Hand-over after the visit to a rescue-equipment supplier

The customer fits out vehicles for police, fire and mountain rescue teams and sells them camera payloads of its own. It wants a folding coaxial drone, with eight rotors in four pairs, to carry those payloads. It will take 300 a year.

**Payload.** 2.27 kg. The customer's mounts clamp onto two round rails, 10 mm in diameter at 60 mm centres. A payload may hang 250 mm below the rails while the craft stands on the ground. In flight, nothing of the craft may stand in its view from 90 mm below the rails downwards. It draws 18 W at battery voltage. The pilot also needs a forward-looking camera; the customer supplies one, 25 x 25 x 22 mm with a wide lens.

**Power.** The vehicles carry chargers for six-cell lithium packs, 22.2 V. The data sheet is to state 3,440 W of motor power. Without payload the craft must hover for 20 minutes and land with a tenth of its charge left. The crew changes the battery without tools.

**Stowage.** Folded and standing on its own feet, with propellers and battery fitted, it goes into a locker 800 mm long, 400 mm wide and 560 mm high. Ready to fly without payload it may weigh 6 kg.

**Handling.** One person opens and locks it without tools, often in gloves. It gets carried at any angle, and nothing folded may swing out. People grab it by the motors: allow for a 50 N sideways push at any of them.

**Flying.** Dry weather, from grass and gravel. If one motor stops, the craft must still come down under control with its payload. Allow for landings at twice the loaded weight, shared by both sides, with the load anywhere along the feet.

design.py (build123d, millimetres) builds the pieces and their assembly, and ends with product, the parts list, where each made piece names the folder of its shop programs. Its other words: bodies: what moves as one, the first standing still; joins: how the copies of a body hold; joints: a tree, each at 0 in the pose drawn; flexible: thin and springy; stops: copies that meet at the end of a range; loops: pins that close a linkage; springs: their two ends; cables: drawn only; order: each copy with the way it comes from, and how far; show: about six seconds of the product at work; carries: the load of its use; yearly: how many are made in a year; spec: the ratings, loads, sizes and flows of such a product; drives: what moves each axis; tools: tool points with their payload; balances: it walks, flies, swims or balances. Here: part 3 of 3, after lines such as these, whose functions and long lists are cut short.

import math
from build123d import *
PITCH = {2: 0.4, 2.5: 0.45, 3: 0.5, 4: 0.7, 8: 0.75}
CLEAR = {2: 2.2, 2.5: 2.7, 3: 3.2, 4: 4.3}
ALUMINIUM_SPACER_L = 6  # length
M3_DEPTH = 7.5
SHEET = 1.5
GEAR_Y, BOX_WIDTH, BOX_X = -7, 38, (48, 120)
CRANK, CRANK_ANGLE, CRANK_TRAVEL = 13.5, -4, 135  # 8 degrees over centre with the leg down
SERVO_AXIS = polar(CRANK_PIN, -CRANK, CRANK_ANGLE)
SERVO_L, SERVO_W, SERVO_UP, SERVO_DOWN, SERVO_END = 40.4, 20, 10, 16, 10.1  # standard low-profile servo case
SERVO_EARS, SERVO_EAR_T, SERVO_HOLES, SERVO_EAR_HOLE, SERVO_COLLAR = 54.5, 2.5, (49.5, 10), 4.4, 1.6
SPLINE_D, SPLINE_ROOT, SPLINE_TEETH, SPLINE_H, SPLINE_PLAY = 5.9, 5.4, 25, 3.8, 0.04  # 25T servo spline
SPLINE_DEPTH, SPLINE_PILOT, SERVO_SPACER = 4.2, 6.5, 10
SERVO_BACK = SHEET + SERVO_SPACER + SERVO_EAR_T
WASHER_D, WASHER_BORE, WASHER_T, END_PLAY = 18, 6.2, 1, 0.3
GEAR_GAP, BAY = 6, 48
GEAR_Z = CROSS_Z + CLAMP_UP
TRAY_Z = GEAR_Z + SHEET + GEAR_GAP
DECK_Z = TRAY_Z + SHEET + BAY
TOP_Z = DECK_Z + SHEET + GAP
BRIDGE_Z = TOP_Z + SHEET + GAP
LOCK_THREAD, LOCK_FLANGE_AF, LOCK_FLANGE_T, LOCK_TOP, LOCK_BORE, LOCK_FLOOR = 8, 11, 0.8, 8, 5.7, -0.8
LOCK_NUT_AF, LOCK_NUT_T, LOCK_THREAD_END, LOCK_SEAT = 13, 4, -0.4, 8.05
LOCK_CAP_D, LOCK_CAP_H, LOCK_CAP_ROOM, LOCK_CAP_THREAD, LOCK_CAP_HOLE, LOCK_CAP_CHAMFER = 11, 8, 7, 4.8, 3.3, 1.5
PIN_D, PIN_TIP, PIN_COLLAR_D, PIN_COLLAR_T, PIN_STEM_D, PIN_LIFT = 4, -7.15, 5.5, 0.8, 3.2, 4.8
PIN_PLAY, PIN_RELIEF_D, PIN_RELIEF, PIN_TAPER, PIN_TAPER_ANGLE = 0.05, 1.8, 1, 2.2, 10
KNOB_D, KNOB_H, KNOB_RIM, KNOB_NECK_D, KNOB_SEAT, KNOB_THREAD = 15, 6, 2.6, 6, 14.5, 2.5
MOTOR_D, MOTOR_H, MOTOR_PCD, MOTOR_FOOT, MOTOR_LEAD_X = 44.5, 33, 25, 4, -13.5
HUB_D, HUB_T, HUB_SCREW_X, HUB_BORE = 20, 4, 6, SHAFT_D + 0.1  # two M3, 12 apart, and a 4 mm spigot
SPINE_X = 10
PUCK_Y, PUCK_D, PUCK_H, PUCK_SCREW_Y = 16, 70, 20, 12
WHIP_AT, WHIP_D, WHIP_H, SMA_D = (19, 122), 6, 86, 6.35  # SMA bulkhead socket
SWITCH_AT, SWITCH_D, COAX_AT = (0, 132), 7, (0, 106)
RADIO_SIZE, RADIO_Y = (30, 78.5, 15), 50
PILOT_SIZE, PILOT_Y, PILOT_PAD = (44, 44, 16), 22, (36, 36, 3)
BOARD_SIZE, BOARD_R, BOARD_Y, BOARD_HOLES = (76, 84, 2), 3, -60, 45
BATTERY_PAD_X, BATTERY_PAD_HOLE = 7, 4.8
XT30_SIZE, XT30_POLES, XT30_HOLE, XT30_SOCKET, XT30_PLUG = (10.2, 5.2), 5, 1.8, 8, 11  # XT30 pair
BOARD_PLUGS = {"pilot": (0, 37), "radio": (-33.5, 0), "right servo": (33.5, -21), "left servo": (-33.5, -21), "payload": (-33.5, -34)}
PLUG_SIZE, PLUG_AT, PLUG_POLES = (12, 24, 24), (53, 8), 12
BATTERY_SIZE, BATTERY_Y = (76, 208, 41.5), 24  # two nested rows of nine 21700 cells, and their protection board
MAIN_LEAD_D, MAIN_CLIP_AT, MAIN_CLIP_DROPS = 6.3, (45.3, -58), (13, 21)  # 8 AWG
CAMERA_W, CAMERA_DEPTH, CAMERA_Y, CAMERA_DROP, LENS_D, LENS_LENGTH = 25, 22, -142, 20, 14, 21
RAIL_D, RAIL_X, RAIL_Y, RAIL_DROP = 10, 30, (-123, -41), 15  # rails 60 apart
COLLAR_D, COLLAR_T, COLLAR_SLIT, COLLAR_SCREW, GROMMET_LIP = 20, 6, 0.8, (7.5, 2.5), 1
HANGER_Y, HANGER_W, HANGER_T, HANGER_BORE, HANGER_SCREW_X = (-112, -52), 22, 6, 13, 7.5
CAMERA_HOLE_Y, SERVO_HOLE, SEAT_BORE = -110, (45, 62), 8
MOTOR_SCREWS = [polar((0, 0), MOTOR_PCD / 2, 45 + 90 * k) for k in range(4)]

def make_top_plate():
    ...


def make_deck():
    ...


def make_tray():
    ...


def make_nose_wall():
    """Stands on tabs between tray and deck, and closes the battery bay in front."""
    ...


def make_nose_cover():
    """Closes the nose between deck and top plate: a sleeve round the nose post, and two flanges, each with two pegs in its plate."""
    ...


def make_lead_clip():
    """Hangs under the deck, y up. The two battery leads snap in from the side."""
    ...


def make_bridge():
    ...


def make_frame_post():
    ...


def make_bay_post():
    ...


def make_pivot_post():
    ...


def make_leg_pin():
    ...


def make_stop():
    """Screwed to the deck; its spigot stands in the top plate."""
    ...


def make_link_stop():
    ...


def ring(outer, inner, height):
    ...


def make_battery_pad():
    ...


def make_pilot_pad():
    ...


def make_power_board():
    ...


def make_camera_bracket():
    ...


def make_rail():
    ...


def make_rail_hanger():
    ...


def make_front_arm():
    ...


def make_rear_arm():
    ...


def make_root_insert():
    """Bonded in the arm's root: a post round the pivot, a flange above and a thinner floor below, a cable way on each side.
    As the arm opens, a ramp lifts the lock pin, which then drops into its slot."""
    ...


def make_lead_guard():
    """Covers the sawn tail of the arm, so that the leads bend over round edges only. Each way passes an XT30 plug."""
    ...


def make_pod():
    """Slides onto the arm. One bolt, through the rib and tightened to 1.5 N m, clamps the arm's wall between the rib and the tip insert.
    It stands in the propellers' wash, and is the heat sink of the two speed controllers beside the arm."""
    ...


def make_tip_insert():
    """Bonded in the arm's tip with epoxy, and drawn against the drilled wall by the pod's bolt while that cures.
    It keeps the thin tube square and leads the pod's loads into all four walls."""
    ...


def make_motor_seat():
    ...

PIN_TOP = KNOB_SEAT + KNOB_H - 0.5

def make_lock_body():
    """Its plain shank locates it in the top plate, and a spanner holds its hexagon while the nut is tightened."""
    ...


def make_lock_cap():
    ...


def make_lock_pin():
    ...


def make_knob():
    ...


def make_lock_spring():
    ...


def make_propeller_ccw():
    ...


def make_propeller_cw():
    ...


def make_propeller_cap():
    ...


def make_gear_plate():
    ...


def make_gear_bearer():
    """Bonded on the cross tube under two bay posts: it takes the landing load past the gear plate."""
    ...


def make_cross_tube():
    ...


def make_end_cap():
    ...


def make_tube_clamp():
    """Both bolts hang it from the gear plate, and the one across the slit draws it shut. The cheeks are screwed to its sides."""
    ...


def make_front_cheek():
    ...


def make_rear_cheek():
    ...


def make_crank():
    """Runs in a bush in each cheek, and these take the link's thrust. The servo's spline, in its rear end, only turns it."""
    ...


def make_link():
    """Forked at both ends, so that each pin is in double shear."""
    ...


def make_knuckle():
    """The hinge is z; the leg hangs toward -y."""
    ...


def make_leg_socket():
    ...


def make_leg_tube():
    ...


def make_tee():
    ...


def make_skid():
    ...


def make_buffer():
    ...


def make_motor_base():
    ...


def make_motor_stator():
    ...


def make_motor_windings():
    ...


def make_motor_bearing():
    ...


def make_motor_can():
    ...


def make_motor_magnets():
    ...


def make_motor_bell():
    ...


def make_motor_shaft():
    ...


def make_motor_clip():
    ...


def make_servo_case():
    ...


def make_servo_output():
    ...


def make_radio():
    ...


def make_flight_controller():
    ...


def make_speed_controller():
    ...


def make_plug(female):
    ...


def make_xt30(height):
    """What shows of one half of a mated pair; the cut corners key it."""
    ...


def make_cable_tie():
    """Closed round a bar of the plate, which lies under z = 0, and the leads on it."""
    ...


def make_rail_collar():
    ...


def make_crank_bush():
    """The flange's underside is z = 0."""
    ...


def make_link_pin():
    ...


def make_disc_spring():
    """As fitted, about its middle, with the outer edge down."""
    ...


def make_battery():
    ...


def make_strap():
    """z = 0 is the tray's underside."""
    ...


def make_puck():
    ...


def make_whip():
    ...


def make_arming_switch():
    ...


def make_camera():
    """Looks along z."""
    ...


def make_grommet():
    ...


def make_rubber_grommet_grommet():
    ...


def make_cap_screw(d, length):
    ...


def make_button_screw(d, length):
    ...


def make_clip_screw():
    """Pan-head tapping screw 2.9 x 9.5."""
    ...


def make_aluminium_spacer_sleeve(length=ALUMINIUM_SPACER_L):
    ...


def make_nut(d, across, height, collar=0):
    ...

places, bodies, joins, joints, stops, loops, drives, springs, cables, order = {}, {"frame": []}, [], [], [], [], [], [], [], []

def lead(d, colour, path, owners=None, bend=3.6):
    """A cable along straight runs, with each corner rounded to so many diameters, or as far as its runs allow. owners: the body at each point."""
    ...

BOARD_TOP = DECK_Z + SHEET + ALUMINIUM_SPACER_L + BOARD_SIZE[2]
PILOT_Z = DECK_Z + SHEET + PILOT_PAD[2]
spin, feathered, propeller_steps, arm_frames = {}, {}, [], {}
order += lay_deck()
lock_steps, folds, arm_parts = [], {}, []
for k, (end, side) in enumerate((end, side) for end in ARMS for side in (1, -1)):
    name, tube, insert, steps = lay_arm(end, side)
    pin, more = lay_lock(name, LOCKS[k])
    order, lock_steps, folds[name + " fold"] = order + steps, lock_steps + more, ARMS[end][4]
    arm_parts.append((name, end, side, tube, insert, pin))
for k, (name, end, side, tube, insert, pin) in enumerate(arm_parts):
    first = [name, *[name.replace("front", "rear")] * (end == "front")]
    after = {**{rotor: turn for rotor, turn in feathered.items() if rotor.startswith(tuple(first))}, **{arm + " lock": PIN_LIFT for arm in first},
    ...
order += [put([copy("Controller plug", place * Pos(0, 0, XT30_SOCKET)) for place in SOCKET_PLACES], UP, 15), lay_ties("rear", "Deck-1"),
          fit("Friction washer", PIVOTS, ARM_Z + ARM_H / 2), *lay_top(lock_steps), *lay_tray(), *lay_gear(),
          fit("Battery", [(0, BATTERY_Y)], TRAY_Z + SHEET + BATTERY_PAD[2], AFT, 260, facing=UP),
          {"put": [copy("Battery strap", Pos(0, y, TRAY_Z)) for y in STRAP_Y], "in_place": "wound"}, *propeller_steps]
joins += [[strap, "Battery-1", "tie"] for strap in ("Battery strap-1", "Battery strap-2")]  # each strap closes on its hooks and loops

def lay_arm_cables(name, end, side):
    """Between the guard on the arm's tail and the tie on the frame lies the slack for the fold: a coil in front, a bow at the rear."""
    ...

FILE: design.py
def lay_frame_cables():
    deck, top, radio_front, pilot_top = DECK_Z + SHEET, TOP_Z + SHEET, RADIO_Y - RADIO_SIZE[1] / 2, PILOT_Z + PILOT_SIZE[2] - 3
    header = lambda name, lift: (BOARD_PLUGS[name][0], BOARD_Y + BOARD_PLUGS[name][1], BOARD_TOP + lift)
    (px, py), (clip_x, clip_y), nose = PLUG_AT, MAIN_CLIP_AT, BATTERY_Y - BATTERY_SIZE[1] / 2
    for s, colour, drop in zip((1, -1), ("red", "black"), MAIN_CLIP_DROPS):  # the pack's leads turn behind the front bay post, 14 clear of the propeller
        z, pole = DECK_Z - drop, deck + (PLUG_SIZE[2] - s * PLUG_POLES) / 2
        lead(MAIN_LEAD_D, colour, [(5, nose, z), (5, nose - 20, z), (clip_x, nose - 20, z), (clip_x, clip_y + 5, z), (clip_x, clip_y + 17, z), (77 + 3.5 * s, -22, z),
                                   (94 + 3.5 * s, 16, deck - 5), (94 + 3.5 * s, 63 + 3.5 * s, pole - 2), (px, 63 + 3.5 * s, pole), (px, py + PLUG_SIZE[1], pole)], bend=8)
        lead(MAIN_LEAD_D, colour, [(px, py - PLUG_SIZE[1], pole), (px, py - PLUG_SIZE[1] - 7, pole), (px + 2 - 2 * s, BOARD_Y - 5 + 6 * s, deck + 27.5),
                                   (s * BATTERY_PAD_X, BOARD_Y, deck + 27.5), (s * BATTERY_PAD_X, BOARD_Y, BOARD_TOP)])
    for s, name in ((1, "right servo"), (-1, "left servo")):
        (x, y), exit_y, case_end = SERVO_HOLE, GEAR_Y + BOX_WIDTH / 2 + SERVO_BACK + SERVO_DOWN - 4, SERVO_AXIS[0] - SERVO_END
        plug_y = header(name, 0)[1]
        for k, colour in ((1, "red"), (0, "black"), (-1, "white")):  # they lie along the deck, clear of the battery plug's grips
            low, step = deck + 2.4 + 1.4 * k, 1.4 * k
            lead(1.3, colour, [(s * a, b, c) for a, b, c in (
                (BOARD_PLUGS["right servo"][0], plug_y + step, BOARD_TOP), (BOARD_PLUGS["right servo"][0], plug_y + step, BOARD_TOP + 15), (43, plug_y + step, BOARD_TOP + 15),
                (41, plug_y - step, low), (39.5, -22, low), (36.2, -12, low), (36.2, 36, low), (x + step, y - 10, deck + 8), (x + step, y, deck + 8), (x + step, y, DECK_Z - 8),
                (62 + step, 26, TRAY_Z + 4), (62 + step, 26, GEAR_Z - 8), (case_end - 10, exit_y + step, SERVO_AXIS[1] + 14),
                (case_end - 10, exit_y + step, SERVO_AXIS[1]), (case_end, exit_y + step, SERVO_AXIS[1]))])
    eye = TRAY_Z - CAMERA_DROP
    lead(2, "black", [(0, CAMERA_Y + CAMERA_DEPTH / 2, eye), (0, CAMERA_HOLE_Y, eye), (0, CAMERA_HOLE_Y, TOP_Z - 4), (-SPINE_X - 1.5, -22, TOP_Z - 4),
                      (-SPINE_X - 1.5, -4, top + 8), (-SPINE_X - 1.5, radio_front, top + 8)])
    lead(2, "red", [header("radio", 0), header("radio", 17), (-SPINE_X + 1.5, -40, BOARD_TOP + 20), (-SPINE_X + 1.5, -18, TOP_Z - 7), (-SPINE_X + 1.5, -4, top + 6), (-SPINE_X + 1.5, radio_front, top + 6)])
    lead(2.5, "black", [header("pilot", 0), header("pilot", 24), (0, PILOT_Y - 15, BOARD_TOP + 24), (0, PILOT_Y - 15, pilot_top)])
    lead(2, "black", [(0, PILOT_Y + 15, pilot_top), (0, PILOT_Y + 15, TOP_Z - 8), (SPINE_X, -12, TOP_Z - 8), (SPINE_X, -12, top + 8), (SPINE_X, radio_front, top + 8)])
    lead(2, "black", [(8, PUCK_Y - 24, BRIDGE_Z + SHEET + 4), (18, -42, BRIDGE_Z + SHEET + 4), (SPINE_X, -42, top + 10), (SPINE_X, -42, TOP_Z - 12),
                      (4, -32, PILOT_Z + 22), (4, -14, PILOT_Z + 22), (4, -9, PILOT_Z + 9), (4, PILOT_Y - PILOT_SIZE[1] / 2, PILOT_Z + 9)])
    lead(1.8, "black", [(0, RADIO_Y + RADIO_SIZE[1] / 2, top + 8), (*COAX_AT, top + 8), (*COAX_AT, TOP_Z - 20), (*WHIP_AT, TOP_Z - 20), (*WHIP_AT, TOP_Z - 6)])
    lead(1.6, "black", [(*SWITCH_AT, TOP_Z - 14), (*SWITCH_AT, PILOT_Z + 9), (0, PILOT_Y + PILOT_SIZE[1] / 2, PILOT_Z + 9)])


for name, end, side, *_ in arm_parts:
    lay_arm_cables(name, end, side)
lay_frame_cables()

if __name__ == "__main__":
    def copies(piece, shape):
        return [place * shape for place in places[piece]]

    assembly = Compound(children=[
        *copies("Deck", make_deck()),  # Deck
        *copies("Top plate", make_top_plate()),  # Top plate
        *copies("Tray", make_tray()),  # Tray
        *copies("Nose wall", make_nose_wall()),  # Nose wall
        *copies("Nose cover", make_nose_cover()),  # Nose cover
        *copies("Lead clip", make_lead_clip()),  # Lead clip
        *copies("Bridge", make_bridge()),  # Bridge
        *copies("Frame post", make_frame_post()),  # Frame post
        *copies("Bay post", make_bay_post()),  # Bay post
        *copies("Pivot post", make_pivot_post()),  # Pivot post
        *copies("Stop", make_stop()),  # Stop
        *copies("Front arm", make_front_arm()),  # Front arm
        *copies("Rear arm", make_rear_arm()),  # Rear arm
        *copies("Root insert", make_root_insert()),  # Root insert
        *copies("Lead guard", make_lead_guard()),  # Lead guard
        *copies("Pod", make_pod()),  # Pod
        *copies("Tip insert", make_tip_insert()),  # Tip insert
        *copies("Motor seat", make_motor_seat()),  # Motor seat
        *copies("Lock body", make_lock_body()),  # Lock body
        *copies("Lock cap", make_lock_cap()),  # Lock cap
        *copies("Lock pin", make_lock_pin()),  # Lock pin
        *copies("Lock spring", make_lock_spring()),  # Lock spring
        *copies("Knob", make_knob()),  # Knob
        *copies("Propeller CCW", make_propeller_ccw()),  # Propeller CCW
        *copies("Propeller CW", make_propeller_cw()),  # Propeller CW
        *copies("Propeller cap", make_propeller_cap()),  # Propeller cap
        *copies("Gear plate", make_gear_plate()),  # Gear plate
        *copies("Gear bearer", make_gear_bearer()),  # Gear bearer
        *copies("Cross tube", make_cross_tube()),  # Cross tube
        *copies("End cap", make_end_cap()),  # End cap
        *copies("Tube clamp", make_tube_clamp()),  # Tube clamp
        *copies("Front cheek", make_front_cheek()),  # Front cheek
        *copies("Rear cheek", make_rear_cheek()),  # Rear cheek
        *copies("Crank", make_crank()),  # Crank
        *copies("Link", make_link()),  # Link
        *copies("Link stop", make_link_stop()),  # Link stop
        *copies("Leg pin", make_leg_pin()),  # Leg pin
        *copies("Knuckle", make_knuckle()),  # Knuckle
        *copies("Leg socket", make_leg_socket()),  # Leg socket
        *copies("Leg tube", make_leg_tube()),  # Leg tube
        *copies("Tee", make_tee()),  # Tee
        *copies("Skid", make_skid()),  # Skid
        *copies("Buffer", make_buffer()),  # Buffer
        *copies("Rail", make_rail()),  # Rail
        *copies("Rail hanger", make_rail_hanger()),  # Rail hanger
        *copies("Camera bracket", make_camera_bracket()),  # Camera bracket
        *copies("Battery pad", make_battery_pad()),  # Battery pad
        *copies("Pilot pad", make_pilot_pad()),  # Pilot pad
        *copies("Power board", make_power_board()),  # Power board
        *copies("Motor base", make_motor_base()),  # Motor base
        *copies("Motor stator", make_motor_stator()),  # Motor stator
        *copies("Motor windings", make_motor_windings()),  # Motor windings
        *copies("Motor bearing", make_motor_bearing()),  # Motor bearing
        *copies("Motor bell", make_motor_bell()),  # Motor bell
        *copies("Motor can", make_motor_can()),  # Motor can
        *copies("Motor magnets", make_motor_magnets()),  # Motor magnets
        *copies("Motor shaft", make_motor_shaft()),  # Motor shaft
        *copies("Motor clip", make_motor_clip()),  # Motor clip
        *copies("Servo case", make_servo_case()),  # Servo case
        *copies("Servo output", make_servo_output()),  # Servo output
        *copies("Speed controller", make_speed_controller()),  # Speed controller
        *copies("Flight controller", make_flight_controller()),  # Flight controller
        *copies("Radio", make_radio()),  # Radio
        *copies("Whip", make_whip()),  # Whip
        *copies("Arming switch", make_arming_switch()),  # Arming switch
        *copies("Camera", make_camera()),  # Camera
        *copies("Battery", make_battery()),  # Battery
        *copies("Grommet", make_grommet()),  # Grommet
        *copies("Cable grommet", make_rubber_grommet_grommet()),  # Cable grommet
        *copies("Board spacer", make_aluminium_spacer_sleeve()),  # Board spacer
        *copies("Servo spacer", make_aluminium_spacer_sleeve(SERVO_SPACER)),  # Servo spacer
        *copies("Link pin", make_link_pin()),  # Link pin
        *copies("Crank bush", make_crank_bush()),  # Crank bush
        *copies("Rail collar", make_rail_collar()),  # Rail collar
        *copies("Cable tie", make_cable_tie()),  # Cable tie
        *copies("Controller socket", make_xt30(XT30_SOCKET)),  # Controller socket
        *copies("Controller plug", make_xt30(XT30_PLUG)),  # Controller plug
        *copies("Satellite puck", make_puck()),  # Satellite puck
        *copies("Battery strap", make_strap()),  # Battery strap
        *copies("Battery plug", make_plug(female=False)),  # Battery plug
        *copies("Battery socket", make_plug(female=True)),  # Battery socket
        *copies("Thrust washer", ring(WASHER_D, WASHER_BORE, WASHER_T)),  # Thrust washer
        *copies("Friction washer", ring(WASHER_D, WASHER_BORE, WASHER_T)),  # Friction washer
        *copies("Spring seat", ring(WASHER_D, WASHER_BORE, WASHER_T)),  # Spring seat
        *copies("Disc spring", make_disc_spring()),  # Disc spring
        *copies("Gear spacer", ring(6, CLEAR[3], GEAR_GAP)),  # Gear spacer
        *copies("Washer M3", ring(7, CLEAR[3], 0.5)),  # Washer M3
        *copies("Nut M3", make_nut(3, 5.5, 2.4, 1.6)),  # Nut M3
        *copies("Lock nut", make_nut(LOCK_THREAD, LOCK_NUT_AF, LOCK_NUT_T)),  # Lock nut
        *copies("Whip nut", make_nut(SMA_D, 8, 2)),  # Whip nut
        *copies("Switch nut", make_nut(SWITCH_D, 10, 2)),  # Switch nut
        *copies("Clip screw", make_clip_screw()),  # Clip screw
        *copies("Screw M2x5", make_cap_screw(2, 5)),  # Screw M2x5
        *copies("Screw M2.5x8", make_cap_screw(2.5, 8)),  # Screw M2.5x8
        *copies("Screw M3x6", make_cap_screw(3, 6)),  # Screw M3x6
        *copies("Screw M3x8", make_cap_screw(3, 8)),  # Screw M3x8
        *copies("Screw M3x10", make_cap_screw(3, 10)),  # Screw M3x10
        *copies("Bright screw M3x8", make_cap_screw(3, 8)),  # Bright screw M3x8
        *copies("Bright screw M3x25", make_cap_screw(3, 25)),  # Bright screw M3x25
        *copies("Button screw M3x6", make_button_screw(3, 6)),  # Button screw M3x6
        *copies("Button screw M3x8", make_button_screw(3, 8)),  # Button screw M3x8
        *copies("Button screw M3x10", make_button_screw(3, 10)),  # Button screw M3x10
        *copies("Button screw M3x12", make_button_screw(3, 12)),  # Button screw M3x12
        *copies("Button screw M3x16", make_button_screw(3, 16)),  # Button screw M3x16
        *copies("Button screw M3x35", make_button_screw(3, 35)),  # Button screw M3x35
        *copies("Button screw M4x25", make_button_screw(4, 25)),  # Button screw M4x25
    ])

FRAME_ALLOY = {"material": "aluminium 7075-T6", "finish": "#2b2b2a anodised"}
ARM_ALLOY = {**FRAME_ALLOY, "material": "aluminium 6061-T6"}
BLACK_ALLOY = {"material": "aluminium 6061-T6", "finish": "black anodised"}
STRONG_ALLOY = {"material": "aluminium 7075-T6", "finish": "black anodised"}
RED_ALLOY = {"material": "aluminium 6061-T6", "finish": "#c0281e anodised"}
STAINLESS = {"material": "stainless steel 303", "finish": "stainless steel"}
NYLON = {"material": "PA12", "finish": "black plastic"}
MOTOR = "brushless outrunner motor 44.5 mm, 380 rpm/V, 24 V 430 W, 18 A peak, 12 slots 14 poles"
SERVO = "hobby servo standard low profile 50 g, digital, metal gears, 180 deg, 6.8 V, 2 N m, 2.6 A stalled"
PLUG = "anti-spark battery connector pair, 150 A, with mounting foot"
XT30 = "XT30 connector pair, 30 A peak, upright board socket and cable plug"


def thread(d, start, end, male=False, pitch=None):
    return {"male": male, "d": d, "pitch": pitch or PITCH[d], "from": list(start), "to": list(end)}


def bought(name, material, finish, grams, threads=()):
    return {"bought": name, "material": material, "finish": finish, "grams": grams, **({"threads": list(threads)} if threads else {})}


made = {
    **{piece: FRAME_ALLOY for piece in ("Top plate", "Deck", "Tray", "Nose wall", "Bridge", "Gear plate", "Front cheek", "Rear cheek", "Motor seat")},
    **{piece: ARM_ALLOY for piece in ("Front arm", "Rear arm")},
    **{piece: FRAME_ALLOY for piece in ("Cross tube", "Leg tube", "Skid", "Rail")},
    **{piece: BLACK_ALLOY for piece in ("Frame post", "Bay post", "Root insert", "Rail hanger", "Tube clamp", "Link", "Link stop", "Knuckle", "Leg socket", "Gear bearer")},
    **{piece: NYLON for piece in ("Nose cover", "Lead guard", "Lead clip")},
    "Stop": STRONG_ALLOY,
    "Crank": STRONG_ALLOY,
    "Pod": {"material": "aluminium 6063-T6", "finish": "black anodised"},
    "Tip insert": BLACK_ALLOY,
    "Pivot post": STAINLESS,
    "Leg pin": STAINLESS,
    "Lock body": {**BLACK_ALLOY, "threads": [thread(LOCK_THREAD, (0, 0, LOCK_TOP), (0, 0, LOCK_THREAD_END), male=True)]},
    "Lock cap": {**RED_ALLOY, "threads": [thread(LOCK_THREAD, (0, 0, 0), (0, 0, LOCK_CAP_THREAD))]},
    "Lock pin": {"material": "alloy steel 42CrMo4", "finish": "nickel", "threads": [thread(KNOB_THREAD, (0, 0, PIN_TOP), (0, 0, KNOB_SEAT + PIN_RELIEF), male=True)]},
    "Knob": {**RED_ALLOY, "threads": [thread(KNOB_THREAD, (0, 0, 0), (0, 0, KNOB_H))]},
    "Lock spring": {"material": "stainless steel 304", "finish": "stainless steel"},
    "Propeller cap": {"material": "aluminium 6061-T6", "finish": "aluminium"},
    "Camera bracket": {"material": "aluminium 5052-H32", "finish": "black anodised"},
    "End cap": {"material": "PA6", "finish": "#2b2b2a plastic"},
    "Tee": {"material": "PA6-GF30", "finish": "black plastic"},
    "Buffer": {"material": "foam", "finish": "#3a3a3a rubber"},  # firm closed-cell EVA, as is the battery pad
    "Battery pad": {"material": "foam", "finish": "black rubber"},
    "Pilot pad": {"material": "foam", "finish": "#3a3a3a rubber"},
    "Power board": {"material": "FR4", "finish": "black plastic"},
}
CAP_SCREWS = [(2, 5), (2.5, 8), (3, 6), (3, 8), (3, 10)]
BUTTON_SCREWS = [(3, 6), (3, 8), (3, 10), (3, 12), (3, 16)]
TURNS = 3600
flight = lambda turns: {rotor: sense * turns for rotor, sense in spin.items()}
gear = lambda angle: {f"{side} retract": angle for side in ("right", "left")}
locks = lambda lift: {name + " lock": lift for name in arm_frames}

product = {
    "name": "XFold X8 folding coaxial multirotor",
    "yearly": 300,
    "pieces": {
        **{piece: {"folder": piece.lower().replace(" ", "_"), **entry} for piece, entry in made.items()},
        "Motor base": bought(MOTOR, "aluminium", "aluminium", 14, [thread(3, (x, y, 0), (x, y, MOTOR_FOOT)) for x, y in MOTOR_SCREWS]),
        "Motor stator": bought(MOTOR, "electrical steel", "grey paint", 20.4),
        "Motor windings": bought(MOTOR, "copper", "copper", 20.3),
        "Motor bearing": bought(MOTOR, "bearing steel", "steel", 2),
        "Motor bell": bought(MOTOR, "aluminium", "aluminium", 10.8, [thread(3, (s * HUB_SCREW_X, 0, MOTOR_H), (s * HUB_SCREW_X, 0, MOTOR_H - M3_DEPTH)) for s in (1, -1)]),
        "Motor can": bought(MOTOR, "steel", "black paint", 14.6),
        "Motor magnets": bought(MOTOR, "neodymium", "nickel", 11.7),
        "Motor shaft": bought(MOTOR, "stainless steel", "stainless steel", 3.6),
        "Motor clip": bought(MOTOR, "spring steel", "blackened steel", 0.12),
        **{f"Propeller {hand}": bought(f"carbon propeller 15 x 5 {hand}, balanced, 4 mm centre and two M3 at 12", "carbon fibre epoxy", "#3a3a38 plastic", 26) for hand in ("CCW", "CW")},
        "Servo case": bought(SERVO, "pa6, glass-filled", "black plastic", 48.8),

        "Servo output": bought(SERVO, "brass", "brass", 1.2, [thread(3, (0, 0, SERVO_UP + SERVO_COLLAR + SPLINE_H), (0, 0, SERVO_UP + SERVO_COLLAR + SPLINE_H - 7))]),
        "Speed controller": bought("brushless speed controller 6S 25 V 35 A, 34 x 17 x 5, with heat spreader and 450 mm leads", "FR4", "black plastic", 24),
        "Controller socket": bought(XT30, "PA6", "#e0b020 plastic", 1),
        "Controller plug": bought(XT30, "PA6", "#e0b020 plastic", 1),
        "Flight controller": bought("flight controller 5 V 2.5 W with gyros, accelerometers and barometer", "ABS", "#202020 plastic", 40),
        "Radio": bought("2.4 GHz video and control radio 12 V 4 W", "aluminium", "#303030 paint", 98),
        "Satellite puck": bought("GNSS receiver and compass puck 5 V 0.8 W", "ASA", "#3c3c3c plastic", 50,
                                 [thread(3, (0, s * PUCK_SCREW_Y, 0), (0, s * PUCK_SCREW_Y, 6)) for s in (1, -1)]),
        "Whip": bought("2.4 GHz whip antenna on an SMA bulkhead socket", "TPE", "black plastic", 12, [thread(SMA_D, (0, 0, 0), (0, 0, -SHEET - 6), True, 0.706)]),
        "Whip nut": bought("SMA bulkhead nut 1/4-36", "brass", "brass", 0.5, [thread(SMA_D, (0, 0, 0), (0, 0, 2), pitch=0.706)]),
        "Arming switch": bought("panel push button 7 mm, 5 V, with lamp", "brass", "black plastic", 3, [thread(SWITCH_D, (0, 0, 0), (0, 0, -SHEET - 6), True, 0.75)]),
        "Switch nut": bought("panel nut M7x0.75", "brass", "nickel", 0.6, [thread(SWITCH_D, (0, 0, 0), (0, 0, 2), pitch=0.75)]),
        "Camera": bought("mini camera 25 x 25, 5 V 1 W, with lens", "ABS", "black plastic", 18,
                         [thread(2, (s * CAMERA_W / 2, 0, 0), (s * (CAMERA_W / 2 - 4.5), 0, 0)) for s in (1, -1)]),
        "Battery": bought("lithium-ion battery pack 6S3P of 5 Ah 60 A 21700 cells, 22.2 V 15 Ah 180 A, with protection board and thermistor", "lithium-ion", "#1c1c1c plastic", 1420),
        "Battery plug": bought(PLUG, "PA6", "#d8d8d0 plastic", 8),
        "Battery socket": bought(PLUG, "PA6", "#d8d8d0 plastic", 8),
        "Battery strap": bought("hook-and-loop battery strap 20 x 300", "fabric", "black fabric", 5),
        "Grommet": bought("rubber damping bush for a 10 mm rail and a 13 x 6 eye", "rubber EPDM", "black rubber", 1),
        "Cable grommet": {**bought("rubber grommet for a 12 mm hole, 12 x 8, 1.5 mm panel", "rubber", "black rubber", 0.91), "flexible": True},
        "Thrust washer": bought("acetal thrust washer 6.2 x 18 x 1", "acetal (POM)", "black plastic", 0.3),
        "Friction washer": bought("phenolic friction washer 6.2 x 18 x 1", "phenolic laminate", "black plastic", 0.3),
        "Spring seat": bought("hardened steel washer 6.2 x 18 x 1", "hardened steel", "blackened steel", 1.76),
        "Disc spring": bought("disc spring 12.5 x 6.2 x 0.7 of DIN 2093 series A, free height 1, 500 N as fitted", "spring steel 51CrV4", "blackened steel", 0.51),
        "Link pin": bought("hardened dowel pin 4 m6 x 16, steel, ISO 8734", "hardened steel, 60 HRC", "steel", 1.58),
        "Crank bush": bought("flanged plain bush 8 x 10 x 3, flange 15, plastic", "filled pa6 with solid lubricant", "dark grey plastic", 0.26),
        "Rail collar": bought("clamping shaft collar 10 x 20 x 6, M2.5", "aluminium", "black anodised", 3.3,
                              [thread(2.5, (COLLAR_SCREW[0], -COLLAR_SLIT / 2, COLLAR_T / 2), (COLLAR_SCREW[0], -6.5, COLLAR_T / 2))]),
        "Cable tie": {**bought("cable tie 3.6 x 140, nylon, 180 N", "pa66", "black plastic", 0.4), "flexible": True},
        "Servo spacer": bought("aluminium round spacer M3 x 10, threaded, outside 6", "aluminium", "black anodised", 0.61, [thread(3, (0, 0, 0), (0, 0, SERVO_SPACER))]),
        "Board spacer": bought("aluminium round spacer M3 x 6, threaded, outside 6", "aluminium", "aluminium", 0.36, [thread(3, (0, 0, 0), (0, 0, ALUMINIUM_SPACER_L))]),
        "Gear spacer": bought("aluminium round spacer M3 x 6, plain, outside 6", "aluminium", "aluminium", 0.3),
        **{f"Screw M{d}x{length}": {"bought": f"ISO4762 M{d}x{length}", "finish": "blackened steel"} for d, length in CAP_SCREWS},
        **{f"Button screw M{d}x{length}": {"bought": f"ISO7380 M{d}x{length}", "finish": "blackened steel"} for d, length in BUTTON_SCREWS},
        "Button screw M3x35": {"bought": "ISO7380 M3x35", "finish": "stainless steel"},
        "Button screw M4x25": {"bought": "ISO7380 M4x25", "finish": "stainless steel"},
        "Bright screw M3x8": {"bought": "ISO4762 M3x8", "finish": "stainless steel"},
        "Bright screw M3x25": {"bought": "ISO4762 M3x25", "finish": "stainless steel"},
        "Clip screw": {"bought": "TAPPING 2.9x9.5", "finish": "blackened steel"},
        "Nut M3": {"bought": "ISO10511 M3"},
        "Washer M3": {"bought": "ISO7089 M3"},
        "Lock nut": {"bought": "ISO4035 M8x0.75", "finish": "blackened steel"},
    },
    "bodies": bodies,
    "joins": joins,
    "joints": joints,
    "stops": stops,
    "loops": loops,
    "springs": springs,
    "drives": drives,
    "cables": cables,
    "order": order,
    "balances": True,
    "tools": [{"on": "Rail-1", "at": [RAIL_X, sum(HANGER_Y) / 2, TRAY_Z - RAIL_DROP], "payload_kg": 2.27}],
    "carries": [{"on": ["Rail-1", "Rail-2"], "newtons": 22.3}],
    "show": [
        {"move": flight(TURNS / 2), "seconds": 1},
        {"move": {**flight(1.5 * TURNS), **gear(CRANK_TRAVEL)}, "seconds": 1.5, "steady": True},
        {"move": {**flight(2.5 * TURNS), **gear(0)}, "seconds": 1.5, "steady": True},
        {"move": {**{rotor: 3 * TURNS * spin[rotor] + turn for rotor, turn in feathered.items()}, **locks(PIN_LIFT)}, "seconds": 1},
        {"move": {fold: angle for fold, angle in folds.items() if fold.startswith("rear")}, "seconds": 0.7},
        {"move": {fold: angle for fold, angle in folds.items() if fold.startswith("front")}, "seconds": 1},
        {"move": locks(0), "seconds": 0.2},
    ],
    "spec": {"grams": 5200, "volts": 22.2, "watts": 3440},
}
